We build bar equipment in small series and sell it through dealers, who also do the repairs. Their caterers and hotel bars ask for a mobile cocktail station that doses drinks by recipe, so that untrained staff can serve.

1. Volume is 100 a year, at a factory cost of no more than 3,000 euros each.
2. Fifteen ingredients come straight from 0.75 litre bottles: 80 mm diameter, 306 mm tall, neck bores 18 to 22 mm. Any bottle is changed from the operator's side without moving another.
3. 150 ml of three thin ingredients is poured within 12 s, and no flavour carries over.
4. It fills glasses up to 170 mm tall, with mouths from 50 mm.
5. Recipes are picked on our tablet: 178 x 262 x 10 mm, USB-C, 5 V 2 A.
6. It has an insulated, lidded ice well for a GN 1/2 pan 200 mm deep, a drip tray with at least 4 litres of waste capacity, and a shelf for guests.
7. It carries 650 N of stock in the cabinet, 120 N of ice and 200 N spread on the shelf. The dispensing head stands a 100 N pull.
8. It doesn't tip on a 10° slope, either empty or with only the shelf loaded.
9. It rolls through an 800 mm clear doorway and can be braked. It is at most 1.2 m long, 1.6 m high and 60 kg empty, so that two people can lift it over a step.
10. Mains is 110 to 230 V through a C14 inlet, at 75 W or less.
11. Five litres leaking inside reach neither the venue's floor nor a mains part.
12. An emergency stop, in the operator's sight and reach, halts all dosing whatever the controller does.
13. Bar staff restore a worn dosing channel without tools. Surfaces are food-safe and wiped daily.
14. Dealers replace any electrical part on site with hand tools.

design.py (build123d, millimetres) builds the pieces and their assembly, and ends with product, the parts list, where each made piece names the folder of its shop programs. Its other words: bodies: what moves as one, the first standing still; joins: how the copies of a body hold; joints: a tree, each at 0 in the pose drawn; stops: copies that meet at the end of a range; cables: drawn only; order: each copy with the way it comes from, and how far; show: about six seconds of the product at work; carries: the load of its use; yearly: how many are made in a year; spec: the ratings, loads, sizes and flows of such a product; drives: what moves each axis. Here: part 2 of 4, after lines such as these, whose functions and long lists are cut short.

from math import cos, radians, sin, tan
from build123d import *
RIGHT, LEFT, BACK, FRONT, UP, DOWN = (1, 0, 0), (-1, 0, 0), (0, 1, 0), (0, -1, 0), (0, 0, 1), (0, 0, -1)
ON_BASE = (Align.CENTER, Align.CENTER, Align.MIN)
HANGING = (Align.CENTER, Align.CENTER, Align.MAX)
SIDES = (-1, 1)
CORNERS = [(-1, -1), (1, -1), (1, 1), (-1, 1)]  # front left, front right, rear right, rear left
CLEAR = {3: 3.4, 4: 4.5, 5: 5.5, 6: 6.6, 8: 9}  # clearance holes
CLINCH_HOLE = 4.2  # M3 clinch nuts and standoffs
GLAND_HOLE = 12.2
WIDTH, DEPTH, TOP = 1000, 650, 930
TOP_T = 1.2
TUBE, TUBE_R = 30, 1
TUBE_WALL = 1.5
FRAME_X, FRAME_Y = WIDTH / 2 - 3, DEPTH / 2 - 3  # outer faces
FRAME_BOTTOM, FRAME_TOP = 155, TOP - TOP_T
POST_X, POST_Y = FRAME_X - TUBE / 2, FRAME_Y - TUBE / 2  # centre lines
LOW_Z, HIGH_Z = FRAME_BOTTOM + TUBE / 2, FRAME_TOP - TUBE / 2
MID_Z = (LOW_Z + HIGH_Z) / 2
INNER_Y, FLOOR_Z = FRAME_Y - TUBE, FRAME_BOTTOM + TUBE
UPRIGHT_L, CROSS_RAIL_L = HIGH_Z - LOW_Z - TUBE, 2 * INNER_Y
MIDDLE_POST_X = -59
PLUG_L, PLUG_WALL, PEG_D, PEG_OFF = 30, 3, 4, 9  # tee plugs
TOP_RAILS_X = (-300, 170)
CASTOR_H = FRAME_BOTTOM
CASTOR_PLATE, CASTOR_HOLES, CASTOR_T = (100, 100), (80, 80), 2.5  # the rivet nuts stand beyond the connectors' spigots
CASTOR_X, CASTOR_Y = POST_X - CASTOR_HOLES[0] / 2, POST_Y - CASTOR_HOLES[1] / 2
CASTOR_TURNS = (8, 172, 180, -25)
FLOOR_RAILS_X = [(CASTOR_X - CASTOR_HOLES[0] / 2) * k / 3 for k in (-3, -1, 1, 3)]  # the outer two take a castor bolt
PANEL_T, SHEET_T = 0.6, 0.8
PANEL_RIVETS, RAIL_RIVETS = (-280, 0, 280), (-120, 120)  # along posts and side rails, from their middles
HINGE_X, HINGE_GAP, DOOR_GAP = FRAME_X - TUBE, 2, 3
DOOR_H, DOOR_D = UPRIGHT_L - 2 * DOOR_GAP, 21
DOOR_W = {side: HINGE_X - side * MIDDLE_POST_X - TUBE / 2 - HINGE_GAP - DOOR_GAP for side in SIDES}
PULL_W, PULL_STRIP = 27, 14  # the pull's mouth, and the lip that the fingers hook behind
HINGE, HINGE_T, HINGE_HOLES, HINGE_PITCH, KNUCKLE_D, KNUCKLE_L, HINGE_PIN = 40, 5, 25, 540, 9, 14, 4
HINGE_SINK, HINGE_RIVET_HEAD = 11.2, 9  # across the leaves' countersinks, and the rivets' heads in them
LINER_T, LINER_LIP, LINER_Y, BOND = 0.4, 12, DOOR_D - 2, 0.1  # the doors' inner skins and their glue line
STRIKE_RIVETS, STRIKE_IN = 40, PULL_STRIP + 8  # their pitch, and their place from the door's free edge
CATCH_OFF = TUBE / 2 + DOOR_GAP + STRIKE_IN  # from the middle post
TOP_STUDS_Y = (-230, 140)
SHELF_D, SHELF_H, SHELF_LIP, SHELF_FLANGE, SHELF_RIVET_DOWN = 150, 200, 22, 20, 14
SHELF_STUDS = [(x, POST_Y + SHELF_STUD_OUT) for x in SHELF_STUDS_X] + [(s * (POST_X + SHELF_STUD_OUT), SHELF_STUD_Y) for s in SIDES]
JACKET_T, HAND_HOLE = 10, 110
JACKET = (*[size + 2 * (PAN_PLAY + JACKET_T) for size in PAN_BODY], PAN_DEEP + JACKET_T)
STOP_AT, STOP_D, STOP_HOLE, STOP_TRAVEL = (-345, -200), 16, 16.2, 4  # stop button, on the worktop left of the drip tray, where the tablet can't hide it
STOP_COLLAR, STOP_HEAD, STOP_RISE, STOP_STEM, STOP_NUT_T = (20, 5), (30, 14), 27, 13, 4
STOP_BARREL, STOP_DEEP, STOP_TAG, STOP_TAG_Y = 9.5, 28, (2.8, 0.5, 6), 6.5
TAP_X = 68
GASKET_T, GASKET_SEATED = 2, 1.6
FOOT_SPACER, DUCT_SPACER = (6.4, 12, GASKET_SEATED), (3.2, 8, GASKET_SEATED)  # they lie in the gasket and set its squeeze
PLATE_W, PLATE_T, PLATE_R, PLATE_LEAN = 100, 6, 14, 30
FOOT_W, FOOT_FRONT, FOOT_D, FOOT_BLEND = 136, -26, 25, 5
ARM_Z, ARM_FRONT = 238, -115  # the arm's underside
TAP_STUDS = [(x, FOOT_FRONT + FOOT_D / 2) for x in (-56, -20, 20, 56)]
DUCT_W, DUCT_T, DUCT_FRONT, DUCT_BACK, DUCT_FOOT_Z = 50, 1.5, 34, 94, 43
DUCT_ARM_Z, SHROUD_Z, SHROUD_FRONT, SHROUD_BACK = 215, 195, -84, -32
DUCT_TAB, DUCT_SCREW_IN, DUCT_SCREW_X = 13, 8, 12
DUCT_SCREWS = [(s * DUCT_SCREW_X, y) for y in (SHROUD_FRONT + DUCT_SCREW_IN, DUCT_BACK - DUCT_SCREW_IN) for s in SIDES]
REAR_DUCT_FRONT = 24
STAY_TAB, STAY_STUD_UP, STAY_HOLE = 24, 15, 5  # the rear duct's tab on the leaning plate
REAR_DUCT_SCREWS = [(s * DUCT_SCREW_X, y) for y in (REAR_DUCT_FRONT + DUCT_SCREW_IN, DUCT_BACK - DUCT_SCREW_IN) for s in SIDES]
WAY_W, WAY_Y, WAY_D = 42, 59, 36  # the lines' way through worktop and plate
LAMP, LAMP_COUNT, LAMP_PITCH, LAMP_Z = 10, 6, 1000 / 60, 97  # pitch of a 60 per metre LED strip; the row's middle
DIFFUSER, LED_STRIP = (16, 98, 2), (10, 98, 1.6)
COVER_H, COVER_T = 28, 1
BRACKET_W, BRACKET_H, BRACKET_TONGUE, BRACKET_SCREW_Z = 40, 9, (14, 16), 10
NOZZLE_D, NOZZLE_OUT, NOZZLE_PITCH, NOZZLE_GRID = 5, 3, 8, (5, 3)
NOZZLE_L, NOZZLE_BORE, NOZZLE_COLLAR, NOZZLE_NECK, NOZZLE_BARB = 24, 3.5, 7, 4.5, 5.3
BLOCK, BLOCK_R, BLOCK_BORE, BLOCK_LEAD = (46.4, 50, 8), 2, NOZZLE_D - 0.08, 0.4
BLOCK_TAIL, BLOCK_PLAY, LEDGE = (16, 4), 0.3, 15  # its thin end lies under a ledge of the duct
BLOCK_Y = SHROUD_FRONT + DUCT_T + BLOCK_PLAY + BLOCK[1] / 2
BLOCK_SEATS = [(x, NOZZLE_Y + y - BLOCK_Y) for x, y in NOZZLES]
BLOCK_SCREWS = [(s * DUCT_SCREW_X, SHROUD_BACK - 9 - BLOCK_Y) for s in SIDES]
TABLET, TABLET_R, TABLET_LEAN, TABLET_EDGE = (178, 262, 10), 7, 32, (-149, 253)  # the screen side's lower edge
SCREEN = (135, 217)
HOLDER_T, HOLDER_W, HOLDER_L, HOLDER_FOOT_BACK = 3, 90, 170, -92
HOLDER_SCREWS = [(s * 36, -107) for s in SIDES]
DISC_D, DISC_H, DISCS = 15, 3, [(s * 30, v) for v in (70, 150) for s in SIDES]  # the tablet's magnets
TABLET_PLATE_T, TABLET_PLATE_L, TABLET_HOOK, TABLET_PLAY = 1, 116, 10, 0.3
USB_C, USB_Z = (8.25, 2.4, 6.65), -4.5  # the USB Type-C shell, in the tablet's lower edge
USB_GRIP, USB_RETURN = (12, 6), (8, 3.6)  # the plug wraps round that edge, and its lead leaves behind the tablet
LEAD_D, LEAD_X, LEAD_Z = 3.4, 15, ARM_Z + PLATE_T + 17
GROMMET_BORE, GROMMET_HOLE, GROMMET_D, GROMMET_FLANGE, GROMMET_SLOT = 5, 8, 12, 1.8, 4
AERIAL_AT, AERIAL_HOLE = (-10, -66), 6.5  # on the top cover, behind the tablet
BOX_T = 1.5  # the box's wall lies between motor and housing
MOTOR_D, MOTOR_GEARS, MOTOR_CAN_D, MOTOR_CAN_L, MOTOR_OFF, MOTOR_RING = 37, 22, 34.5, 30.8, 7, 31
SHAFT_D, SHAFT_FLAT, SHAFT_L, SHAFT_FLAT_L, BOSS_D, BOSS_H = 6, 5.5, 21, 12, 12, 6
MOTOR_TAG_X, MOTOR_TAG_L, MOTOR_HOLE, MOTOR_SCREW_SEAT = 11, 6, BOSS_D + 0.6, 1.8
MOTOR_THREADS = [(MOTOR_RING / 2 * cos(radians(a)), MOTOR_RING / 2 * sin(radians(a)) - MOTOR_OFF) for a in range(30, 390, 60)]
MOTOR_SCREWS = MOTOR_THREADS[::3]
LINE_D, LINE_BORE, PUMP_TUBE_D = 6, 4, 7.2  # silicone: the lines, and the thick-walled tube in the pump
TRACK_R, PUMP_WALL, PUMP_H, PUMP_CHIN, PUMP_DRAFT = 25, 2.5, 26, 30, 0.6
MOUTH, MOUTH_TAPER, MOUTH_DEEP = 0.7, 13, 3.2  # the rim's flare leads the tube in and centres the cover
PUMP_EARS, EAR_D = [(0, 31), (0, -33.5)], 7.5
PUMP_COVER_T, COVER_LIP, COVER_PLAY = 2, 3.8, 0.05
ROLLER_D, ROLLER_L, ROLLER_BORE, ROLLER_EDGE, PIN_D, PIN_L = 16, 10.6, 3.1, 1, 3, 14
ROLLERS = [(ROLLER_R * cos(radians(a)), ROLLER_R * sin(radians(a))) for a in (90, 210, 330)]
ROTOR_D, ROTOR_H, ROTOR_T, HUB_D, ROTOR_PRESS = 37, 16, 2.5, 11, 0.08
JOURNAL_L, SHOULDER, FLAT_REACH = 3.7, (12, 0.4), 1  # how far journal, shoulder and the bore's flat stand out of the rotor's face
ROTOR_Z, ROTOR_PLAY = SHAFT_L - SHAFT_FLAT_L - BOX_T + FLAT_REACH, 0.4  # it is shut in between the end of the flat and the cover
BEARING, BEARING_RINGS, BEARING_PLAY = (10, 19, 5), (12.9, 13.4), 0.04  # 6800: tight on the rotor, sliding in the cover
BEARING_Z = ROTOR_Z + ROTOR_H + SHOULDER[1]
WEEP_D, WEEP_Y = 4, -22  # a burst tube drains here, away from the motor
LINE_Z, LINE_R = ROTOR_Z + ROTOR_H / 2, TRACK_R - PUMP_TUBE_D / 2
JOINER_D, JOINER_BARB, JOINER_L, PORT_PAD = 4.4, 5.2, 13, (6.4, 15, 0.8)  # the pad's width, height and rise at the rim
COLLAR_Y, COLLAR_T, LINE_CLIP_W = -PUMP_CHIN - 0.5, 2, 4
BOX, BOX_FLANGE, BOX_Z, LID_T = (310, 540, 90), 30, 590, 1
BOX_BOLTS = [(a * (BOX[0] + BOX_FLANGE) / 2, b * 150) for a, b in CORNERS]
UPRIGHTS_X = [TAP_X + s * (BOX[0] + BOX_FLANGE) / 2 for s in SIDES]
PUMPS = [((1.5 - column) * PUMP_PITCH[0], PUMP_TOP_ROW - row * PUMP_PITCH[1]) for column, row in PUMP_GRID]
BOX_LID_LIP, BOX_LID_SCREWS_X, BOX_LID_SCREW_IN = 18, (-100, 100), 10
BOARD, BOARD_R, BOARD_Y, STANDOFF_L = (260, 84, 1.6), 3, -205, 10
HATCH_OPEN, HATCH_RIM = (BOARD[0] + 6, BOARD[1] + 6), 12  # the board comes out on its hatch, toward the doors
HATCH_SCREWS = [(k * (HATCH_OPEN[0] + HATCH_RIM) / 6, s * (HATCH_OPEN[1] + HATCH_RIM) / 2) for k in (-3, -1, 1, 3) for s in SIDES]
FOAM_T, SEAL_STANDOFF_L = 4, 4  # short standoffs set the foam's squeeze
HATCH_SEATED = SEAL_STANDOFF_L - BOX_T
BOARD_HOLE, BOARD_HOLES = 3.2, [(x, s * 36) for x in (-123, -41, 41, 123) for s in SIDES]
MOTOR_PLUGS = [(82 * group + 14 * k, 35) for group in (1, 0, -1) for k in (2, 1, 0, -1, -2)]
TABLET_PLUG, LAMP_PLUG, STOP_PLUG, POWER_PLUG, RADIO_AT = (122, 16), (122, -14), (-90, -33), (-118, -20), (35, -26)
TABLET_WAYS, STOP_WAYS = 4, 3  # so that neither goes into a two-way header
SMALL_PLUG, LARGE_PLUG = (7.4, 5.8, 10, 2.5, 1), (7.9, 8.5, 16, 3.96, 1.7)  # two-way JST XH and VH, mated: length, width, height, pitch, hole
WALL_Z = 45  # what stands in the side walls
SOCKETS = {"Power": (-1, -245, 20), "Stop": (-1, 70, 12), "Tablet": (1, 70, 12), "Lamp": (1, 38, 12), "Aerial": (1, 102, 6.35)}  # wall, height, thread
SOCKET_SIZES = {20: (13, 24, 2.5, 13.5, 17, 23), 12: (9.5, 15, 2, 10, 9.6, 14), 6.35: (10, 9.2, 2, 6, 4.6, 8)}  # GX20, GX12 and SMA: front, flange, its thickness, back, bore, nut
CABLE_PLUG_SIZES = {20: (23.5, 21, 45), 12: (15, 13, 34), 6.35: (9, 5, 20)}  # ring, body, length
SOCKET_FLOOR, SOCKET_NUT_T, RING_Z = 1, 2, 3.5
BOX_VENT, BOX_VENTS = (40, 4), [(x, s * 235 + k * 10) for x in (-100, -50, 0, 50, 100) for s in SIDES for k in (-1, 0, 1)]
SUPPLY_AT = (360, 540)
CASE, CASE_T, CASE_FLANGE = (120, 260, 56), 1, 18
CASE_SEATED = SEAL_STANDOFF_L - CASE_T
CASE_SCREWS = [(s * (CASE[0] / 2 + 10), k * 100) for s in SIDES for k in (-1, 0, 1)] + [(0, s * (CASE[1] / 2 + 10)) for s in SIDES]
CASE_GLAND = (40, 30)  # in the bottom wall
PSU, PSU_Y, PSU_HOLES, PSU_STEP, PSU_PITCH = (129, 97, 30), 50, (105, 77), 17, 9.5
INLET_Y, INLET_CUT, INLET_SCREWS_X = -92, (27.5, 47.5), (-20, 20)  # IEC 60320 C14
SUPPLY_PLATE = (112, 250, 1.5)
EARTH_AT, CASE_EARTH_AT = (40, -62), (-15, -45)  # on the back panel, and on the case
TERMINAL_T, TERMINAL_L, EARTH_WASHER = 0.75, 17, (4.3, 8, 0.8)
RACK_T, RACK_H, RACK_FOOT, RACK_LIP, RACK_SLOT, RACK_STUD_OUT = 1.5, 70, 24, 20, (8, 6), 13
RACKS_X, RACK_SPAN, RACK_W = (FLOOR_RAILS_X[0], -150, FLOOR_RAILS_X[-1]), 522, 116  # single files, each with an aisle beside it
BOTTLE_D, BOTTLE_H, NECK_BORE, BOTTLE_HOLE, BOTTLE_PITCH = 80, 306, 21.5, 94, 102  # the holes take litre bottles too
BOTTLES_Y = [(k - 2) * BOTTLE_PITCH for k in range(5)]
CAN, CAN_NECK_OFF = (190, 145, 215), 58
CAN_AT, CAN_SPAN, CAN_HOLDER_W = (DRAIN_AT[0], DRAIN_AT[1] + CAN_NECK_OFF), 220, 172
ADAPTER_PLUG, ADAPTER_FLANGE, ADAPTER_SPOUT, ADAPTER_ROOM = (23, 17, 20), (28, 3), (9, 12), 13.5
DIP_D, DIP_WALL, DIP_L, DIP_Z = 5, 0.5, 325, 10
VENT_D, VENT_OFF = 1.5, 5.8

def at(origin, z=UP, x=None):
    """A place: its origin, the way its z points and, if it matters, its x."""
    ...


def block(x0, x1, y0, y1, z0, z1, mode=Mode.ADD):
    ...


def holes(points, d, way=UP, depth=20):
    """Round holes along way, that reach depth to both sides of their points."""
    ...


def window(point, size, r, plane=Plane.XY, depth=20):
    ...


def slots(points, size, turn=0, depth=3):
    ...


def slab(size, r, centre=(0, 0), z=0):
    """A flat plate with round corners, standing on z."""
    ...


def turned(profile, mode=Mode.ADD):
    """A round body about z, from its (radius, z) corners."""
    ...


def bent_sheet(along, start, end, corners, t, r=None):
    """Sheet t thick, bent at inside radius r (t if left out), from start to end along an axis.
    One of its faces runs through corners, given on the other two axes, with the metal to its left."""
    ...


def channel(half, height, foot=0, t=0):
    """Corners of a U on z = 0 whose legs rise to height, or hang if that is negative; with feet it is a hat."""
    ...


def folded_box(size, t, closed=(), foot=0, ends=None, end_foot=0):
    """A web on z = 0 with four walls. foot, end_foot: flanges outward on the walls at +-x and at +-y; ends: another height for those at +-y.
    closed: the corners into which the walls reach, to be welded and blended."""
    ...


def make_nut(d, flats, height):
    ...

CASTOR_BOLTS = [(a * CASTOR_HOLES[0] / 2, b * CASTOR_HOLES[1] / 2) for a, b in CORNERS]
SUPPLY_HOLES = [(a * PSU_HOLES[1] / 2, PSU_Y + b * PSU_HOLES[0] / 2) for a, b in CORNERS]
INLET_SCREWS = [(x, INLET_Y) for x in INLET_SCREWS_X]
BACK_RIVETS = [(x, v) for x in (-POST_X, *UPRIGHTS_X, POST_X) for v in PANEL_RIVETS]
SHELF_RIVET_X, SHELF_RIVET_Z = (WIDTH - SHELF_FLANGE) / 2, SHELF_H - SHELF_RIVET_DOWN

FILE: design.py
def make_pan_jacket():
    """A cross of foam, folded up into a well and glued at its corners. The pan hangs free in it; a hand pushes it up through the floor, to be emptied."""
    with BuildPart() as jacket:
        folded_box(JACKET, JACKET_T, closed=CORNERS)
        holes([(0, 0)], HAND_HOLE)
    return jacket.part


def make_stop_body():
    collar, high = STOP_COLLAR
    with BuildPart() as body:
        turned([(0, -STOP_BARREL), (STOP_D / 2, -STOP_BARREL), (STOP_D / 2, 0), (collar / 2, 0), (collar / 2, high - 1), (collar / 2 - 1, high), (0, high)])
        holes([(0, 0, high)], STOP_STEM + 0.3, depth=STOP_TRAVEL + 1)
    return body.part


def make_stop_head():
    with BuildPart() as head:
        with Locations((0, 0, STOP_RISE)):
            Cylinder(STOP_HEAD[0] / 2, STOP_HEAD[1], align=HANGING)
            fillet(edges().group_by(Axis.Z)[-1], STOP_HEAD[1] / 2)
            Cylinder(STOP_STEM / 2, STOP_RISE - STOP_COLLAR[1] + 1, align=HANGING)
    return head.part


def make_stop_contacts():
    with BuildPart() as contacts:
        slab((STOP_COLLAR[0], STOP_COLLAR[0], STOP_DEEP - STOP_BARREL), 2, z=-STOP_DEEP)
        with Locations(*[(0, s * STOP_TAG_Y, -STOP_DEEP) for s in SIDES]):
            Box(*STOP_TAG, align=HANGING)
    return contacts.part


# ================================================================ tap
LEAN = tan(radians(PLATE_LEAN))
ARM_TOP = ARM_Z + PLATE_T
STRIP_X = DUCT_W / 2 - DUCT_T  # half the width between the duct's sides


def plate_y(z, rear=False):
    """Where the leaning plate's front or rear face is at a height."""
    return DUCT_FRONT + (z - DUCT_FOOT_Z) * LEAN + rear * PLATE_T / cos(radians(PLATE_LEAN))


def plate_z(y, rear=False):
    return (y - plate_y(0, rear)) / LEAN


STAY_Z = plate_z(DUCT_BACK - DUCT_T / cos(radians(PLATE_LEAN)), True)
STAY = Plane((0, DUCT_BACK, STAY_Z), x_dir=RIGHT, z_dir=(0, 1, -LEAN)).location  # the back of the rear duct's tab; its y runs down the slope
STAY_SEATS = [STAY * Pos(s * DUCT_SCREW_X, -STAY_STUD_UP) for s in SIDES]


def make_tap_plate():
    low, high = DUCT_FRONT + 2, DUCT_BACK - 8
    slope = Plane((0, (low + high) / 2, plate_z((low + high) / 2)), x_dir=RIGHT, z_dir=(0, -1, LEAN))
    front, back = SHROUD_FRONT + DUCT_TAB, DUCT_BACK - DUCT_TAB
    with BuildPart() as plate:
        bent_sheet("X", -PLATE_W / 2, PLATE_W / 2, [(FOOT_FRONT, GASKET_SEATED), (plate_y(GASKET_SEATED, True), GASKET_SEATED), (plate_y(ARM_TOP, True), ARM_TOP), (ARM_FRONT, ARM_TOP)], PLATE_T, PLATE_R)
        fillet(edges().filter_by(Axis.Z).group_by(Axis.Y)[0], 3)
        slab((FOOT_W, FOOT_D, PLATE_T), 3, (0, FOOT_FRONT + FOOT_D / 2), GASKET_SEATED)
        heel = FOOT_FRONT + FOOT_D
        fillet(edges().filter_by(Axis.Z).filter_by_position(Axis.Y, heel - 0.1, heel + 0.1).filter_by_position(Axis.X, -PLATE_W / 2 - 1, PLATE_W / 2 + 1), FOOT_BLEND)
        window((0, 0), (WAY_W, (high - low) / sin(radians(PLATE_LEAN))), 3, slope, PLATE_T + 1)
        window((0, (front + back) / 2), (WAY_W, back - front), 3, Plane.XY.offset(ARM_Z), PLATE_T + 1)
        holes(TAP_STUDS, 6)
        with Locations(*STAY_SEATS):
            Cylinder(2, 2 * (DUCT_T + PLATE_T + 1), mode=Mode.SUBTRACT)
        holes([(x, y, ARM_Z) for x, y in DUCT_SCREWS + HOLDER_SCREWS], CLEAR[3], depth=PLATE_T + 1)
    return plate.part


def make_tap_gasket():
    with BuildPart() as gasket:
        slab((FOOT_W, FOOT_D, GASKET_T), 3, (0, FOOT_FRONT + FOOT_D / 2))
        slab((DUCT_W + 2, DUCT_BACK - FOOT_FRONT, GASKET_T), 2, (0, (DUCT_BACK + FOOT_FRONT) / 2 + 1))
        holes(TAP_STUDS, FOOT_SPACER[1] + 0.4)
        holes(REAR_DUCT_SCREWS, DUCT_SPACER[1] + 0.4)
        window((0, WAY_Y), (WAY_W, WAY_D), 3)
    return gasket.part


def make_duct_side():
    """Its x and y are the tap's y and z."""
    with BuildPart() as side:
        with BuildSketch():
            Polygon((DUCT_FRONT, DUCT_FOOT_Z), (DUCT_BACK, plate_z(DUCT_BACK)), (DUCT_BACK, ARM_Z), (SHROUD_FRONT, ARM_Z), (SHROUD_FRONT, SHROUD_Z),
                    (SHROUD_BACK, SHROUD_Z), (SHROUD_BACK, DUCT_ARM_Z), (DUCT_FRONT, DUCT_ARM_Z), align=None)
        extrude(amount=DUCT_T / 2, both=True)
    return side.part


LEDGE_Z = SHROUD_Z + BLOCK_TAIL[1]


def make_duct_front():
    """One strip makes the column's face, the arm's underside, the shroud's back and the ledge for the nozzle block."""
    foot = plate_z(DUCT_FRONT + DUCT_T) + 0.2
    with BuildPart() as strip:
        bent_sheet("X", -STRIP_X, STRIP_X, [(SHROUD_BACK - LEDGE, LEDGE_Z), (SHROUD_BACK, LEDGE_Z), (SHROUD_BACK, DUCT_ARM_Z), (DUCT_FRONT, DUCT_ARM_Z), (DUCT_FRONT, foot)], DUCT_T)
        for k in range(LAMP_COUNT):
            window((0, LAMP_Z + (k - (LAMP_COUNT - 1) / 2) * LAMP_PITCH), (LAMP, LAMP), 2, Plane.XZ.offset(-DUCT_FRONT), 3)
        holes([(x, BLOCK_Y + y, LEDGE_Z) for x, y in BLOCK_SCREWS], CLINCH_HOLE, depth=3)
    return strip.part


def make_shroud_front():
    with BuildPart() as strip:
        bent_sheet("X", -STRIP_X, STRIP_X, [(SHROUD_FRONT + DUCT_TAB, ARM_Z), (SHROUD_FRONT, ARM_Z), (SHROUD_FRONT, SHROUD_Z)], DUCT_T)
        holes([(x, y, ARM_Z) for x, y in DUCT_SCREWS[:2]], CLINCH_HOLE, depth=3)
    return strip.part


def make_duct_back():
    with BuildPart() as strip:
        bent_sheet("X", -STRIP_X, STRIP_X, [(DUCT_BACK, plate_z(DUCT_BACK) + 0.2), (DUCT_BACK, ARM_Z), (DUCT_BACK - DUCT_TAB, ARM_Z)], DUCT_T)
        holes([(x, y, ARM_Z) for x, y in DUCT_SCREWS[2:]], CLINCH_HOLE, depth=3)
    return strip.part


def make_rear_duct_side():
    """It fills the corner behind the plate; its x and y are the tap's y and z."""
    with BuildPart() as side:
        with BuildSketch():
            Polygon((REAR_DUCT_FRONT, GASKET_SEATED), (DUCT_BACK, GASKET_SEATED), (DUCT_BACK, plate_z(DUCT_BACK, True)), (REAR_DUCT_FRONT, plate_z(REAR_DUCT_FRONT, True)), align=None)
        extrude(amount=DUCT_T / 2, both=True)
    return side.part


def make_rear_duct_back():
    """Its floor presses the gasket all round the lines' way, and its front lip keeps spills out. Its tab is bolted to the plate, so that the duct stays the tap."""
    lip, tab = plate_z(REAR_DUCT_FRONT, True) - 0.2, (STAY * Pos(0, -STAY_TAB)).position
    with BuildPart() as strip:
        bent_sheet("X", -STRIP_X, STRIP_X, [(REAR_DUCT_FRONT, lip), (REAR_DUCT_FRONT, GASKET_SEATED), (DUCT_BACK, GASKET_SEATED), (DUCT_BACK, STAY_Z), (tab.Y, tab.Z)], DUCT_T)
        window((0, WAY_Y), (WAY_W + 1, WAY_D + 1), 3)
        holes(REAR_DUCT_SCREWS, CLINCH_HOLE, depth=5)
        with Locations(*STAY_SEATS):
            Cylinder(STAY_HOLE / 2, 4 * DUCT_T, mode=Mode.SUBTRACT)
    return strip.part


def make_nozzle_block():
    """It plugs the shroud from below: two screws let it drop out with its nozzles and lines, to be washed or fitted with new ones."""
    with BuildPart() as holder:
        slab(BLOCK, BLOCK_R)
        block(-BLOCK[0], BLOCK[0], BLOCK[1] / 2 - BLOCK_TAIL[0], BLOCK[1], BLOCK_TAIL[1], BLOCK[2], Mode.SUBTRACT)
        with Locations(*[(x, y, BLOCK[2]) for x, y in BLOCK_SEATS]):
            CounterSinkHole(BLOCK_BORE / 2, BLOCK_BORE / 2 + BLOCK_LEAD, counter_sink_angle=90)
        holes(BLOCK_SCREWS, CLEAR[3])
    return holder.part


NOZZLE_SEAT = NOZZLE_OUT + BLOCK[2]
NOZZLE_PROFILE = [  # diameter and z from the tip: shank, collar that seats on the block, neck and barb
    (NOZZLE_D, 0), (NOZZLE_D, NOZZLE_SEAT), (NOZZLE_COLLAR, NOZZLE_SEAT), (NOZZLE_COLLAR, NOZZLE_SEAT + 1), (NOZZLE_NECK, NOZZLE_SEAT + 3.5),
    (NOZZLE_NECK, NOZZLE_L - 6), (NOZZLE_BARB, NOZZLE_L - 6), (NOZZLE_BARB, NOZZLE_L - 5), (NOZZLE_NECK, NOZZLE_L)]


def make_nozzle():
    with BuildPart() as nozzle:
        turned([(NOZZLE_BORE / 2, 0), *[(d / 2, z) for d, z in NOZZLE_PROFILE], (NOZZLE_BORE / 2, NOZZLE_L)])
    return nozzle.part


def make_diffuser():
    with BuildPart() as diffuser:
        slab(DIFFUSER, 1)
    return diffuser.part


def make_led_strip():
    with BuildPart() as strip:
        slab((*LED_STRIP[:2], 0.4), 0.5, z=LED_STRIP[2])
        with GridLocations(0, LAMP_PITCH, 1, LAMP_COUNT):
            Box(5, 5, LED_STRIP[2], align=ON_BASE)
    return strip.part


COVER_L, COVER_Y = DUCT_BACK - SHROUD_FRONT, (DUCT_BACK + SHROUD_FRONT) / 2


def make_top_cover():
    with BuildPart() as cover:
        folded_box((DUCT_W, COVER_L, -COVER_H), COVER_T, closed=CORNERS)
        holes([(0, s * COVER_L / 2, BRACKET_SCREW_Z - COVER_H) for s in SIDES], CLEAR[3], BACK, 3)
        holes([(LEAD_X, -COVER_L / 2, LEAD_Z - ARM_TOP - COVER_H)], GROMMET_HOLE, BACK, 3)
        block(LEAD_X - GROMMET_SLOT / 2, LEAD_X + GROMMET_SLOT / 2, -COVER_L / 2, 2 - COVER_L / 2, -COVER_H, LEAD_Z - ARM_TOP - COVER_H, Mode.SUBTRACT)  # the lead is laid in with its plugs on
        holes([(AERIAL_AT[0], AERIAL_AT[1] - COVER_Y)], AERIAL_HOLE, depth=3)
    return cover.part


def make_cover_bracket():
    with BuildPart() as bracket:
        bent_sheet("X", -BRACKET_W / 2, BRACKET_W / 2, [(0, BRACKET_H), (0, 0), (DUCT_TAB - COVER_T, 0)], DUCT_T)
        block(-BRACKET_TONGUE[0] / 2, BRACKET_TONGUE[0] / 2, 0, DUCT_T, BRACKET_H, BRACKET_TONGUE[1])
        holes([(s * DUCT_SCREW_X, DUCT_SCREW_IN - COVER_T) for s in SIDES], CLEAR[3], depth=3)
        holes([(0, 0, BRACKET_SCREW_Z)], CLINCH_HOLE, BACK, 3)
    return bracket.part


# The tablet's own place on the tap: y runs up its screen from the lower edge, z out of the screen.
TABLET_ON_TAP = Location((0, *TABLET_EDGE), (90 - TABLET_LEAN, 0, 0))
HOLDER_BEHIND = TABLET[2] + TABLET_PLATE_T + DISC_H


def make_tablet_holder():
    top = (TABLET_ON_TAP * Pos(0, HOLDER_L, -HOLDER_BEHIND)).position
    corner = top.Y - (top.Z - ARM_TOP) * tan(radians(TABLET_LEAN))
    with BuildPart() as holder:
        bent_sheet("X", -HOLDER_W / 2, HOLDER_W / 2, [(top.Y, top.Z), (corner, ARM_TOP), (HOLDER_FOOT_BACK, ARM_TOP)], HOLDER_T)
        fillet(edges().filter_by(lambda edge: abs(edge.length - HOLDER_T) < 0.01).sort_by(Axis.Z)[-2:], 5)
        holes([(x, y, ARM_TOP) for x, y in HOLDER_SCREWS], 3, depth=HOLDER_T + 1)
    return holder.part


def make_tablet():
    with BuildPart() as tablet:
        slab(TABLET, TABLET_R, (0, TABLET[1] / 2), -TABLET[2])
        fillet(faces().sort_by(Axis.Z)[0].edges(), 3)
        chamfer(faces().sort_by(Axis.Z)[-1].edges(), 1)
        block(-SCREEN[0] / 2, SCREEN[0] / 2, (TABLET[1] - SCREEN[1]) / 2, (TABLET[1] + SCREEN[1]) / 2, -1, 0, Mode.SUBTRACT)
        window((0, USB_Z), USB_C[:2], 1.15, Plane.XZ, USB_C[2] + 0.3)  # USB Type-C socket
        holes([(0, TABLET[1] - 11)], 3, depth=0.5)  # camera
    return tablet.part


def make_tablet_screen():  # display and cover glass are one solid
    with BuildPart() as screen:
        with Locations((0, TABLET[1] / 2, 0)):
            Box(*SCREEN, 1, align=HANGING)
    return screen.part


def make_tablet_plate():
    """Glued to the tablet's back. Its lip hangs on the holder's top edge, its side tabs straddle the holder, and the magnets keep it there."""
    top, half, bend = HOLDER_L + TABLET_PLATE_T, HOLDER_W / 2 + TABLET_PLAY + TABLET_PLATE_T, 2 * TABLET_PLATE_T
    with BuildPart() as plate:
        bent_sheet("X", bend - half, half - bend, [(top, -TABLET_HOOK), (top, 0), (top - TABLET_PLATE_L, 0)], TABLET_PLATE_T)
        bent_sheet("Y", top - TABLET_PLATE_L, top - bend, channel(half, -TABLET_HOOK), TABLET_PLATE_T)
    return plate.part


USB_LEAD_Z = -TABLET[2] - (TABLET_PLATE_T + DISC_H) / 2  # midway between tablet and holder


def make_charging_plug():
    half, back = USB_GRIP[0] / 2, USB_LEAD_Z - USB_RETURN[1] / 2
    with BuildPart() as plug:
        block(-half, half, -USB_GRIP[1], 0, back, USB_Z + 3)
        fillet(edges().filter_by(Axis.X).group_by(Axis.Y)[0], 2.5)
        block(-half, half, 0, USB_RETURN[0], back, back + USB_RETURN[1])
        with BuildSketch(Plane.XZ):
            with Locations((0, USB_Z)):
                RectangleRounded(*USB_C[:2], 1.15)
        extrude(amount=-USB_C[2])
    return plug.part


# ================================================================ pump: the shaft is z, the ports point to -y
def pump_outline(radius, chin, corner, ear_d=0, z=0):
    """An arch about the shaft, with an ear for each stud."""
    with BuildSketch(Plane.XY.offset(z)) as outline:
        Circle(radius)
        Rectangle(2 * radius, chin, align=(Align.CENTER, Align.MAX))
        fillet(vertices().group_by(Axis.Y)[0], corner)
        for x, y in PUMP_EARS if ear_d else ():
            with Locations((x, y)):
                Circle(ear_d / 2)
            with Locations((x, y - ear_d / 2 * (1 if y > 0 else -1))):
                Rectangle(ear_d, ear_d)
    return outline.sketch


PUMP_R = TRACK_R + PUMP_WALL
FLARE = (PUMP_H - LINE_Z) * tan(radians(PUMP_DRAFT))  # the track has its radius where the tube lies


def mouth_outline(inset, z=0):
    return pump_outline(TRACK_R + FLARE + MOUTH - inset, PUMP_CHIN - PUMP_WALL + MOUTH - inset, max(1.2 + MOUTH - inset, 0.8), z=z)


def pump_envelope():
    with BuildPart() as envelope:
        extrude(pump_outline(PUMP_R, PUMP_CHIN, 3, EAR_D, PUMP_H), amount=-PUMP_H, taper=PUMP_DRAFT)
        width, height, rise = PORT_PAD
        for s in SIDES:  # leaning pads round the ports
            with BuildSketch(Plane.YZ.offset(s * LINE_R)):
                Polygon((-PUMP_CHIN - rise, PUMP_H), (0.2 - PUMP_CHIN, PUMP_H - height), (1 - PUMP_CHIN, PUMP_H - height), (1 - PUMP_CHIN, PUMP_H), align=None)
            extrude(amount=width / 2, both=True)
    return envelope.part


def make_pump_housing():
    """Its floor is pressed on the motor's boss, which centres the track; two screws through it and the box hold the motor."""
    guide = LINE_Z - ROLLER_L / 2 - 0.7
    with BuildPart() as housing:
        add(pump_envelope())
        extrude(pump_outline(TRACK_R + FLARE, PUMP_CHIN - PUMP_WALL, 1.2, z=PUMP_H), amount=PUMP_WALL - PUMP_H, taper=PUMP_DRAFT, mode=Mode.SUBTRACT)
        fillet(edges().filter_by_position(Axis.Z, PUMP_WALL - 0.1, PUMP_WALL + 0.1), 0.8)
        extrude(mouth_outline(0, PUMP_H), amount=-MOUTH_DEEP - 0.5, taper=MOUTH_TAPER, mode=Mode.SUBTRACT)
        with BuildSketch(Plane((0, 0, 0), x_dir=(cos(radians(20)), sin(radians(20)), 0), z_dir=(sin(radians(20)), -cos(radians(20)), 0))):  # rib that keeps the tube on the rollers
            Polygon((LINE_R - 1.4, PUMP_WALL), (LINE_R + 0.4, PUMP_WALL), (LINE_R + 0.2, guide), (LINE_R - 1.2, guide), align=None)
        revolve(axis=Axis.Z, revolution_arc=140)
        with BuildSketch(Plane.XZ.offset(PUMP_CHIN - PUMP_WALL - 0.5)):  # seats for the joiners
            for s in SIDES:
                with Locations((s * LINE_R, LINE_Z)):
                    Circle(JOINER_D / 2)
                    Polygon((-JOINER_D / 2, 0), (JOINER_D / 2, 0), (JOINER_D / 2 + 0.2, 10), (-JOINER_D / 2 - 0.2, 10), align=None)
        extrude(amount=2 * PUMP_WALL, mode=Mode.SUBTRACT)
        holes([(0, 0)], BOSS_D - ROTOR_PRESS, depth=PUMP_WALL)
        with Locations(*[(x, y, PUMP_WALL) for x, y in MOTOR_SCREWS]):
            CounterBoreHole(CLEAR[3] / 2, 3.2, PUMP_WALL - MOTOR_SCREW_SEAT, PUMP_WALL)
        with Locations(*PUMP_EARS):
            Cone(CLEAR[3] / 2 - 0.05, CLEAR[3] / 2 - 0.05 + PUMP_H * tan(radians(PUMP_DRAFT)), PUMP_H, align=ON_BASE, mode=Mode.SUBTRACT)
    return housing.part


POCKET_R, POCKET_DEEP = (BEARING[1] + BEARING_PLAY) / 2, BEARING_Z + BEARING[2] + ROTOR_PLAY - PUMP_H


def pump_cover_plate():
    boss, top = POCKET_R + PUMP_COVER_T, POCKET_DEEP + 0.5 + PUMP_COVER_T
    with BuildPart() as plate:
        extrude(pump_outline(PUMP_R, PUMP_CHIN, 3, EAR_D), amount=PUMP_COVER_T, taper=2)
        turned([(0, PUMP_COVER_T), (boss + 0.8, PUMP_COVER_T), (boss + 0.1, PUMP_COVER_T + 0.7), (boss - 0.1, top - 1.5), (boss - 1.6, top), (0, top)])
    return plate.part


def make_pump_cover():
    """z = 0 seats on the housing. The tapered lip centres it and keeps the tube on the rollers, the pocket carries the rotor's outer bearing, and two tongues shut the joiners in."""
    with BuildPart() as cover:
        add(pump_cover_plate())
        extrude(mouth_outline(COVER_PLAY), amount=-COVER_LIP, taper=MOUTH_TAPER)
        extrude(mouth_outline(2.1, -COVER_LIP), amount=COVER_LIP, taper=1, mode=Mode.SUBTRACT)
        fillet(faces().filter_by(Plane.XY).filter_by_position(Axis.Z, -0.1, 0.1).sort_by(SortBy.AREA)[-1].edges(), 0.6)
        with BuildSketch():
            with Locations(*[(s * LINE_R, PUMP_WALL / 2 - PUMP_CHIN + 0.2) for s in SIDES]):
                Rectangle(JOINER_D - 0.1, PUMP_WALL)
        extrude(amount=LINE_Z + JOINER_D / 2 + 0.1 - PUMP_H, taper=1)
        turned([(0, 0), (POCKET_R + 0.5, 0), (POCKET_R, 1.4), (POCKET_R, POCKET_DEEP), (POCKET_R - 1.2, POCKET_DEEP), (POCKET_R - 1.7, POCKET_DEEP + 0.5), (0, POCKET_DEEP + 0.5)], Mode.SUBTRACT)
        holes(PUMP_EARS, CLEAR[3])
        holes([(0, WEEP_Y)], WEEP_D)
    return cover.part


def make_rotor_half():
    """The journal of the outer half carries the ball bearing."""
    bore, journal, (shoulder, step) = SHAFT_D - ROTOR_PRESS, (BEARING[0] + ROTOR_PRESS) / 2, SHOULDER
    with BuildPart() as half:
        turned([(0, 0), (ROTOR_D / 2 - 0.05, 0), (ROTOR_D / 2, ROTOR_T), (HUB_D / 2, ROTOR_T), (HUB_D / 2 - 0.15, ROTOR_H / 2), (0, ROTOR_H / 2)])
        fillet(edges().filter_by(GeomType.CIRCLE).filter_by_position(Axis.Z, ROTOR_T, ROTOR_T + 1).sort_by(SortBy.RADIUS)[0], 0.8)
        turned([(0, 0), (shoulder / 2, 0), (shoulder / 2, -step), (journal, -step), (journal, 0.4 - JOURNAL_L), (journal - 0.4, -JOURNAL_L), (0, -JOURNAL_L)])
        holes([(0, 0, -JOURNAL_L)], SHAFT_D + 0.2, depth=JOURNAL_L - FLAT_REACH)
        with BuildSketch(Plane.XY.offset(-FLAT_REACH)):  # D bore for the motor's shaft
            Circle(bore / 2)
            with Locations((0, SHAFT_FLAT - SHAFT_D / 2 - ROTOR_PRESS / 2)):
                Rectangle(SHAFT_D, SHAFT_D, align=(Align.CENTER, Align.MIN), mode=Mode.SUBTRACT)
        extrude(amount=ROTOR_H, mode=Mode.SUBTRACT)
        holes([(x, y, ROTOR_H / 2) for x, y in ROLLERS], PIN_D - ROTOR_PRESS, depth=PIN_L / 2 + 0.05)  # blind, so that no pin can walk out
    return half.part


def make_roller():
    with BuildPart() as roller:
        Cylinder(ROLLER_D / 2, ROLLER_L, align=ON_BASE)
        chamfer(edges().filter_by(GeomType.CIRCLE), ROLLER_EDGE)
        Hole(ROLLER_BORE / 2)
    return roller.part


def make_roller_pin():  # ISO 2338
    with BuildPart() as pin:
        Cylinder(PIN_D / 2, PIN_L, align=ON_BASE)
        chamfer(edges().filter_by(GeomType.CIRCLE), 0.3)
    return pin.part


def make_outer_ring():
    with BuildPart() as ring:
        Cylinder(BEARING[1] / 2, BEARING[2], align=ON_BASE)
        chamfer(edges().filter_by(GeomType.CIRCLE), 0.3)
        Hole(BEARING_RINGS[1] / 2)
    return ring.part


def make_pump_tube():  # drawn round, also where a roller flattens it
    end = PUMP_WALL + 0.3 - PUMP_CHIN
    with BuildPart() as tube:
        with BuildLine() as path:
            Line((LINE_R, end), (LINE_R, 0))
            ThreePointArc((LINE_R, 0), (0, LINE_R), (-LINE_R, 0))
            Line((-LINE_R, 0), (-LINE_R, end))
        with BuildSketch(Plane((LINE_R, end, 0), z_dir=BACK)):
            Circle(PUMP_TUBE_D / 2)
            Circle(LINE_BORE / 2, mode=Mode.SUBTRACT)
        sweep(path=path.line)
    return tube.part

def make_joiner():
    """Barbed at both ends; z = 0 is the collar's face that bears on the housing."""
    r, barb, tip = JOINER_D / 2, JOINER_BARB / 2, LINE_BORE / 2 - 0.1
    with BuildPart() as joiner:
        turned([(1.5, 11), (tip, 11), (barb, 6), (r, 6), (r, 0), (4, 0), (4, -COLLAR_T), (r, -COLLAR_T), (r, 5 - JOINER_L), (barb, 5 - JOINER_L), (tip, -JOINER_L), (1.5, -JOINER_L)])
    return joiner.part


def make_line_clip():
    """A spring band with two ears, which fingers pinch to open it."""
    with BuildPart() as clip:
        Cylinder(LINE_D / 2 + 0.5, LINE_CLIP_W, align=ON_BASE)
        with PolarLocations(LINE_D / 2 + 2, 2, 55, 140):
            Box(4, 0.5, LINE_CLIP_W, align=ON_BASE)
        Hole(LINE_D / 2)
    return clip.part


MOTOR_END = -MOTOR_GEARS - MOTOR_CAN_L


def make_gear_motor():
    with BuildPart() as motor:
        with Locations((0, -MOTOR_OFF, 0)):
            Cylinder(MOTOR_D / 2, MOTOR_GEARS, align=HANGING)
            Cylinder(MOTOR_CAN_D / 2, -MOTOR_END, align=HANGING)
            Cylinder(5, 2.5 - MOTOR_END, align=HANGING)  # rear bearing
        holes(MOTOR_THREADS, 3, depth=3)
        turned([(0, 0), (BOSS_D / 2, 0), (BOSS_D / 2, BOSS_H - 0.5), (BOSS_D / 2 - 0.5, BOSS_H), (0, BOSS_H)])
        holes([(0, 0)], SHAFT_D + 0.06, depth=BOSS_H)
        with Locations(*[(s * MOTOR_TAG_X, -MOTOR_OFF, MOTOR_END) for s in SIDES]):
            Box(0.5, 3, MOTOR_TAG_L, align=HANGING)
    return motor.part


def make_motor_shaft():
    with BuildPart() as shaft:
        turned([(0, 0.1 - BOSS_H), (SHAFT_D / 2, 0.1 - BOSS_H), (SHAFT_D / 2, SHAFT_L - 0.5), (SHAFT_D / 2 - 0.5, SHAFT_L), (0, SHAFT_L)])
        block(-SHAFT_D, SHAFT_D, SHAFT_FLAT - SHAFT_D / 2, SHAFT_D, SHAFT_L - SHAFT_FLAT_L, SHAFT_L, Mode.SUBTRACT)
    return shaft.part


# ================================================================ pump box: z runs back from its face, y up
PUMP_STUDS = [(x + u, y + v) for x, y in PUMPS for u, v in PUMP_EARS]
HATCH = [size + 2 * HATCH_RIM for size in HATCH_OPEN]
BOX_LID_SCREWS = [(x, s) for s in SIDES for x in BOX_LID_SCREWS_X]


def make_pump_box():
    half = BOX[0] / 2
    with BuildPart() as box:
        folded_box(BOX, BOX_T, closed=CORNERS, foot=BOX_FLANGE)
        holes(PUMPS, MOTOR_HOLE)
        holes([(x - u, y + v) for x, y in PUMPS for u, v in MOTOR_SCREWS], CLEAR[3])
        holes(PUMP_STUDS, 3)
        window((0, BOARD_Y), HATCH_OPEN, 3)
        holes([(x, BOARD_Y + y) for x, y in HATCH_SCREWS], CLINCH_HOLE)
        holes([(x, y, BOX[2]) for x, y in BOX_BOLTS], CLEAR[6])
        holes([(x, s * BOX[1] / 2, BOX[2] - BOX_LID_SCREW_IN) for x, s in BOX_LID_SCREWS], CLEAR[3], BACK)
        for s, y, d in SOCKETS.values():
            holes([(s * half, y, WALL_Z)], round(d + 0.2, 1), RIGHT)
    return box.part


def make_box_lid():
    half = BOX[1] / 2 - BOX_T
    with BuildPart() as lid:
        bent_sheet("X", BOX_T + 1 - BOX[0] / 2, BOX[0] / 2 - BOX_T - 1, channel(half, -BOX_LID_LIP), LID_T)
        holes([(x, s * half, -BOX_LID_SCREW_IN) for x, s in BOX_LID_SCREWS], CLINCH_HOLE, BACK, 3)
        slots(BOX_VENTS, BOX_VENT)
    return lid.part


def make_board_hatch():
    with BuildPart() as hatch:
        slab((*HATCH, LID_T), 6)
        holes(HATCH_SCREWS, CLEAR[3])
        holes(BOARD_HOLES, CLINCH_HOLE)
    return hatch.part


def make_hatch_gasket():
    with BuildPart() as gasket:
        slab((*HATCH, FOAM_T), 6)
        window((0, 0), HATCH_OPEN, 3)
        holes(HATCH_SCREWS, CLINCH_HOLE + 0.3)
    return gasket.part


def make_control_board():
    with BuildPart() as board:
        slab(BOARD, BOARD_R)
        holes(BOARD_HOLES, BOARD_HOLE)
        for places, (*_, pitch, d), ways in ((MOTOR_PLUGS + [LAMP_PLUG], SMALL_PLUG, 2), ([TABLET_PLUG], SMALL_PLUG, TABLET_WAYS), ([STOP_PLUG], SMALL_PLUG, STOP_WAYS), ([POWER_PLUG], LARGE_PLUG, 2)):
            holes([(x + (k - (ways - 1) / 2) * pitch, y) for x, y in places for k in range(ways)], d)
    return board.part


def make_plug(size, ways=2):
    """A keyed header with its plug in it."""
    length, width, height, pitch, hole = size
    length += (ways - 2) * pitch
    with BuildPart() as plug:
        Box(length, width, 0.7 * height, align=ON_BASE)
        Box(length - 1.6, width - 1.6, height, align=ON_BASE)
        block(-1, 1, width / 2 - 0.6, width / 2, 2, height, Mode.SUBTRACT)
        with GridLocations(pitch, 0, ways, 1):
            Cylinder(0.35 * hole, 3.4, align=HANGING)
    return plug.part


def make_socket(d):  # its pins and key are left out
    """It goes through the wall from inside; z = 0 is its flange's face."""
    front, flange, thick, back, bore, _ = SOCKET_SIZES[d]
    with BuildPart() as socket:
        turned([(0, -back), (d / 2, -back), (d / 2, -thick), (flange / 2, -thick), (flange / 2, 0), (d / 2, 0), (d / 2, front), (bore / 2, front), (bore / 2, SOCKET_FLOOR), (0, SOCKET_FLOOR)])
    return socket.part


def make_socket_nut(d):
    return make_nut(d, SOCKET_SIZES[d][-1], SOCKET_NUT_T)


def make_cable_plug(d):  # its screwed ring is one with its body
    (ring, body, length), end, sleeve = CABLE_PLUG_SIZES[d], SOCKET_SIZES[d][0] - SOCKET_FLOOR, SOCKET_SIZES[d][4] / 2 - 0.15
    with BuildPart() as plug:
        turned([(0, 0), (sleeve, 0), (sleeve, end), (d / 2, end), (d / 2, RING_Z), (ring / 2, RING_Z), (ring / 2, end + 3), (body / 2, end + 3),
                (body / 2, 0.75 * length), (0.35 * body, length), (0, length)])
    return plug.part


def make_aerial():
    with BuildPart() as aerial:
        turned([(0, -8), (3, -8), (3, 0), (5, 0), (5, 14), (4, 48), (0, 50)])
    return aerial.part


# ================================================================ supply
def make_supply_case():
    """Shut all round, with welded corners and a gasket under its flanges. The supply's heat leaves by its plate and the back panel."""
    with BuildPart() as case:
        folded_box(CASE, CASE_T, closed=CORNERS, foot=CASE_FLANGE, end_foot=CASE_FLANGE)
        holes([(x, y, CASE[2]) for x, y in CASE_SCREWS], CLINCH_HOLE)
        holes([(CASE_GLAND[0], -CASE[1] / 2, CASE_GLAND[1])], GLAND_HOLE, BACK, 3)
        holes([CASE_EARTH_AT], 4)
    return case.part


def make_case_gasket():
    with BuildPart() as gasket:
        slab((*[size + 2 * CASE_FLANGE for size in CASE[:2]], FOAM_T), CASE_FLANGE)
        window((0, 0), [size - 4 * CASE_T for size in CASE[:2]], 2)
        holes(CASE_SCREWS, CLINCH_HOLE + 0.3)
    return gasket.part


def make_supply_plate():
    """It backs the thin panel behind the inlet, and keeps the supply's screws from entering too far."""
    with BuildPart() as plate:
        slab(SUPPLY_PLATE, 4)
        holes(SUPPLY_HOLES + INLET_SCREWS, CLEAR[3])
        window((0, INLET_Y), INLET_CUT, 2)
        window(EARTH_AT, (16, 2 * TERMINAL_L + 16), 4)
    return plate.part


PSU_TERMINALS = [((PSU[0] - PSU_STEP) / 2, (k - 3) * PSU_PITCH - 12, PSU[2] - 13) for k in range(7)]  # L, N, earth, two minus, two plus
PSU_THREADS = [(a * PSU_HOLES[0] / 2, b * PSU_HOLES[1] / 2) for a, b in CORNERS]
PSU_THREAD_L = 2  # a screw that enters further can touch live parts


def make_power_supply():
    edge = PSU[0] / 2 - PSU_STEP
    with BuildPart() as supply:
        block(-PSU[0] / 2, edge, -PSU[1] / 2, PSU[1] / 2, 0, PSU[2])
        Box(PSU[0], PSU[1], PSU_THREAD_L + 2, align=ON_BASE)
        with Locations(*[(x - 1, y, 0) for x, y, _ in PSU_TERMINALS]):
            Box(PSU_STEP - 2, PSU_PITCH, PSU[2] - 15, align=ON_BASE)
        with Locations(*PSU_TERMINALS):
            Cylinder(3.3, 2, align=HANGING)
        with Locations((-PSU_STEP / 2, 0, PSU[2])):
            with GridLocations(8, 0, 12, 1):
                Box(3, PSU[1] - 20, 2, mode=Mode.SUBTRACT)  # vents
        holes(PSU_THREADS, 3, depth=PSU_THREAD_L + 1)
    return supply.part


INLET_BEHIND, INLET_T = 24, 3
INLET_TAGS = {"live": (-4, 17.5), "neutral": (4, 17.5), "earth": (0, -11.5)}


def make_inlet():  # the two links from its fuse and neutral pin to its switch are left out
    """C14 inlet, fuse drawer and two-pole switch in one frame."""
    with BuildPart() as inlet:
        with BuildSketch():
            RectangleRounded(31, 51.5, 2)
            SlotCenterToCenter(INLET_SCREWS_X[1] - INLET_SCREWS_X[0], 10)
        extrude(amount=INLET_T)
        slab((INLET_CUT[0] - 0.4, INLET_CUT[1] - 0.4, INLET_BEHIND), 2.3, z=-INLET_BEHIND)
        with BuildSketch(Plane.XY.offset(INLET_T)):
            with Locations((0, -13.5)):
                Polygon((-12.3, -8.3), (12.3, -8.3), (12.3, 3.3), (7.3, 8.3), (-7.3, 8.3), (-12.3, 3.3), align=None)
        extrude(amount=-16.5, mode=Mode.SUBTRACT)
        with Locations((-7, -15.5, -14), (7, -15.5, -14), (0, -11.5, -14)):
            Box(2, 4, 15.5, align=ON_BASE)
        with Locations(*[(x, y, -INLET_BEHIND) for x, y in INLET_TAGS.values()]):
            Box(0.8, 4.8, 8, align=HANGING)
        block(-9, 9, 8, 20, INLET_T, INLET_T + 2)  # rocker
        block(-12, 12, -3.5, 4, INLET_T, INLET_T + 0.6)  # fuse drawer
        with Locations(*[(x, 0, INLET_T) for x in INLET_SCREWS_X]):
            CounterSinkHole(CLEAR[3] / 2, 3.36, counter_sink_angle=90)
    return inlet.part


def make_ring_terminal():
    with BuildPart() as terminal:
        Cylinder(4, TERMINAL_T, align=ON_BASE)
        block(0, TERMINAL_L, -2.15, 2.15, 0, TERMINAL_T)
        block(7, TERMINAL_L, -2.15, 2.15, 0, 4.3)
        Hole(2.15)
    return terminal.part


# ================================================================ stock
def rack(span, width):
    """A hat with a lip down each long edge; z = 0 is its top. Each foot goes over a stud, under a knurled nut, so that it lifts out to be washed."""
    folded_box((span, width, -RACK_H), RACK_T, foot=RACK_FOOT, ends=-RACK_LIP)
    slots([(s * (span / 2 + RACK_STUD_OUT), 0) for s in SIDES], RACK_SLOT, depth=RACK_H + 1)


def make_bottle_rack():
    with BuildPart() as bottles:
        rack(RACK_SPAN, RACK_W)
        holes([(y, 0) for y in BOTTLES_Y], BOTTLE_HOLE)
    return bottles.part


def make_can_holder():
    with BuildPart() as holder:
        rack(CAN_SPAN, CAN_HOLDER_W)
        window((0, 0), (CAN[0] + 3, CAN[1] + 3), 20)
    return holder.part


def make_waste_can():
    neck = (-CAN_NECK_OFF, 0, CAN[2] - 2)
    with BuildPart() as can:
        Box(*CAN, align=ON_BASE)
        fillet(edges(), 20)
        with BuildPart(mode=Mode.SUBTRACT):
            with Locations((0, 0, 1.5)):
                Box(*[size - 3 for size in CAN], align=ON_BASE)
            fillet(edges(), 18.5)
        with Locations(neck):
            Cylinder(16, 26, align=ON_BASE)
        holes([neck], 28, depth=30)
        bent_sheet("Y", -10, 10, [(70, CAN[2] - 1), (60, CAN[2] + 38), (-15, CAN[2] + 38), (-25, CAN[2] - 1)], 8)  # handle
    return can.part


def make_bottle():
    r, neck = BOTTLE_D / 2, NECK_BORE / 2
    with BuildPart() as bottle:
        with BuildSketch(Plane.XZ):
            with BuildLine():
                FilletPolyline((0, 0), (r, 0), (r, 190), (neck + 3.5, 235), (neck + 3.5, BOTTLE_H), radius=[5, 40, 30])
                FilletPolyline((0, 5), (r - 3.2, 5), (r - 3.2, 189), (neck, 234), (neck, BOTTLE_H), radius=[3, 37, 33])
                Line((0, 0), (0, 5))
                Line((neck, BOTTLE_H), (neck + 3.5, BOTTLE_H))
            make_face()
        revolve(axis=Axis.Z)
    return bottle.part


def make_cap_adapter():
    """A vented plug for necks of 18 to 22; z = 0 is its flange's underside."""
    (large, small, length), (flange, thick), (spout, high) = ADAPTER_PLUG, ADAPTER_FLANGE, ADAPTER_SPOUT
    with BuildPart() as adapter:
        turned([(0, 0), (ADAPTER_ROOM / 2, 0), (ADAPTER_ROOM / 2 + 0.4, -length), (small / 2, -length), (large / 2, 0), (flange / 2, 0),
                (flange / 2 - 0.2, thick), (spout / 2, thick), (spout / 2 - 0.5, thick + high), (0, thick + high)])
        Hole(DIP_D / 2 - 0.1)
        holes([(VENT_OFF, 0)], VENT_D, depth=thick)
    return adapter.part


def make_dip_tube():
    """Its foot is cut aslant, so that it can't suck itself onto the glass."""
    with BuildPart() as tube:
        with Locations((0, 0, -DIP_D)):
            Cylinder(DIP_D / 2, DIP_L + DIP_D, align=ON_BASE)
        Hole(DIP_D / 2 - DIP_WALL)
        split(bisect_by=Plane((0, 0, 0), z_dir=(-1, 0, 1)), keep=Keep.TOP)
    return tube.part


# ================================================================ where everything stands
OVER = Rot(0, 180, 0)
FLOOR_TOP = FLOOR_Z + SHEET_T
TAP = Pos(TAP_X, 0, TOP)
ON_TABLET = TAP * TABLET_ON_TAP
ON_BOX = at((TAP_X, INNER_Y - BOX[2], BOX_Z), BACK, LEFT)
ON_HATCH = ON_BOX * Pos(0, BOARD_Y, -HATCH_SEATED - LID_T)
ON_BOARD = ON_HATCH * Pos(0, 0, STANDOFF_L)
ON_BACK = at((0, FRAME_Y, MID_Z), FRONT)
ON_SUPPLY = at((SUPPLY_AT[0], FRAME_Y, SUPPLY_AT[1]), FRONT)
ON_CASE = ON_SUPPLY * Pos(0, 0, CASE_SEATED + CASE[2]) * OVER
ON_CASE_EARTH = ON_CASE * Location((*CASE_EARTH_AT, CASE_T), (0, 0, 90))
ON_PSU = ON_SUPPLY * Location((0, PSU_Y, SUPPLY_PLATE[2]), (0, 0, -90))
ON_INLET = ON_SUPPLY * Pos(0, INLET_Y, -PANEL_T) * OVER
ON_CATCH = at((MIDDLE_POST_X, -INNER_Y, MID_Z), BACK)
ON_STOP = Pos(*STOP_AT, TOP)
ON_DIFFUSER = TAP * at((0, DUCT_FRONT + DUCT_T, LAMP_Z), BACK, LEFT)


def standing(x, y, side=-1):
    return at((x, y, MID_Z), (side, 0, 0), (0, 0, -side))


def across(x, z):
    return at((x, 0, z), UP, BACK)


def plugs(side, z, inner, upright):
    way = 1 if z < MID_Z else -1
    return [at((x, side * INNER_Y, z), (0, -side, 0)) for x in inner] + [at((x, side * POST_Y, z + way * TUBE / 2), (0, 0, way)) for x in upright]


CASTOR_CORNERS = [Location((a * POST_X, b * POST_Y, LOW_Z), (0, 0, 90 * k)) for k, (a, b) in enumerate(CORNERS)]
TOP_CORNERS = [place * at((0, 0, HIGH_Z - LOW_Z), DOWN, BACK) for place in CASTOR_CORNERS]
PLUG_SETS = [plugs(-1, LOW_Z, FLOOR_RAILS_X, [MIDDLE_POST_X]), plugs(-1, HIGH_Z, TOP_RAILS_X, [MIDDLE_POST_X]), plugs(1, LOW_Z, FLOOR_RAILS_X, UPRIGHTS_X), plugs(1, HIGH_Z, TOP_RAILS_X, UPRIGHTS_X)]
TEE_PLUGS = [place for places in PLUG_SETS for place in places]
CASTORS = [Pos(a * CASTOR_X, b * CASTOR_Y) for a, b in CORNERS]
FORKS = [place * Rot(0, 0, turn) for place, turn in zip(CASTORS, CASTOR_TURNS)]
DOORS = [Pos(HINGE_GAP - HINGE_X, -FRAME_Y, MID_Z), Pos(HINGE_X - HINGE_GAP, -FRAME_Y, MID_Z) * OVER]
HINGES = [place * Pos(-HINGE_GAP, -HINGE_T, s * HINGE_PITCH / 2) for place in DOORS for s in SIDES]
LINERS = [place * at(((DOOR_W[side] - PULL_STRIP - PULL_W) / 2, LINER_Y, 0), BACK) for place, side in zip(DOORS, SIDES)]
STRIKES = [place * at((DOOR_W[side] - STRIKE_IN, DOOR_D, 0), BACK) for place, side in zip(DOORS, SIDES)]
SIDE_PANELS = [at((s * FRAME_X, 0, MID_Z), (-s, 0, 0)) for s in SIDES]
PUMP_PLACES = [ON_BOX * Pos(x, y) * OVER for x, y in PUMPS]
MOTOR_PLACES = [place * Pos(0, 0, -BOX_T) for place in PUMP_PLACES]
RACK_PLACES = [across(x, FLOOR_TOP + RACK_H) for x in RACKS_X]
ON_CAN_HOLDER = Pos(0, CAN_AT[1]) * across(CAN_AT[0], FLOOR_TOP + RACK_H)
RACK_STUDS = [place * Pos(s * (length / 2 + RACK_STUD_OUT), 0, -RACK_H) for place, length in [*[(place, RACK_SPAN) for place in RACK_PLACES], (ON_CAN_HOLDER, CAN_SPAN)] for s in SIDES]
BOTTLE_PLACES = [Pos(x, y, FLOOR_TOP) for x in RACKS_X for y in BOTTLES_Y]
ON_SOCKET = {name: ON_BOX * at((s * (BOX[0] / 2 - BOX_T), y, WALL_Z), (s, 0, 0)) for name, (s, y, _) in SOCKETS.items()}
ON_GLAND = ON_CASE * at((CASE_GLAND[0], -CASE[1] / 2, CASE_GLAND[1]), FRONT)
BRACKETS = [TAP * Pos(0, SHROUD_FRONT + COVER_T, ARM_TOP), TAP * Location((0, DUCT_BACK - COVER_T, ARM_TOP), (0, 0, 180))]
SHELF_STUD_PLACES = [at((x, y, TOP), DOWN) for x, y in SHELF_STUDS]
TOP_STUD_PLACES = [at((x, y, FRAME_TOP), DOWN) for x in TOP_RAILS_X for y in TOP_STUDS_Y]
STUD_WASHERS = [place * Pos(0, 0, TOP_T) for place in SHELF_STUD_PLACES] + [place * Pos(0, 0, TUBE_WALL) for place in TOP_STUD_PLACES]
SIDE_RIVETS = [at((s * (INNER_Y - PANEL_T), v, TUBE / 2), (-s, 0, 0)) for s in SIDES for v in PANEL_RIVETS] + [at((u, s * (UPRIGHT_L / 2 - PANEL_T), TUBE / 2), (0, -s, 0)) for s in SIDES for u in RAIL_RIVETS]
ON_GROMMET = TAP * at((LEAD_X, SHROUD_FRONT, LEAD_Z), FRONT)
ON_AERIAL = TAP * Pos(*AERIAL_AT, ARM_TOP + COVER_H)
ON_BLOCK = TAP * Pos(0, BLOCK_Y, SHROUD_Z)
HINGE_RIVET_SUNK = (HINGE_SINK - HINGE_RIVET_HEAD) / 2

PLACES = {  # of the small parts, each with its z toward the side that it is put in from
    "Tee plug": TEE_PLUGS,
    "Plug rivet": [place * Pos(0, 0, PLUG_WALL) for place in TEE_PLUGS],
    "Castor rivet nut": [place * at((x, y, FRAME_BOTTOM), DOWN) for place, corner in zip(CASTORS, CORNERS) for (x, y), other in zip(CASTOR_BOLTS, CORNERS) if other != corner],
    "Castor bolt": [place * at((x, y, CASTOR_H - CASTOR_T), DOWN) for place in CASTORS for x, y in CASTOR_BOLTS],
    "Hinge rivet nut": [place * at((-HINGE_HOLES / 2, HINGE_T, s * HINGE_HOLES / 2), FRONT) for place in HINGES for s in SIDES],
    "Hinge screw": [place * at((-HINGE_HOLES / 2, 0, s * HINGE_HOLES / 2), FRONT) for place in HINGES for s in SIDES],
    "Hinge rivet": [place * at((HINGE_HOLES / 2, HINGE_RIVET_SUNK, s * HINGE_HOLES / 2), FRONT) for place in HINGES for s in SIDES],
    "Hinge backing": [place * at((HINGE_HOLES / 2, HINGE_T + SHEET_T, 0), BACK) for place in HINGES],
    "Strike": STRIKES,
    "Strike rivet": [place * at((0, s * STRIKE_RIVETS / 2, -SHEET_T), DOWN) for place in STRIKES for s in SIDES],
    "Pot magnet": [ON_CATCH * at((s * CATCH_OFF, 0, 0), DOWN) for s in SIDES],
    "Panel rivet": [place * rivet for place in SIDE_PANELS for rivet in SIDE_RIVETS] + [ON_BACK * at((x, v, -PANEL_T), DOWN) for x, v in BACK_RIVETS],
    "Sheet rivet": [at((s * SHELF_RIVET_X, y, TOP + SHELF_RIVET_Z), way) for y, way in ((DEPTH / 2 - SHELF_D, FRONT), (DEPTH / 2, BACK)) for s in SIDES],
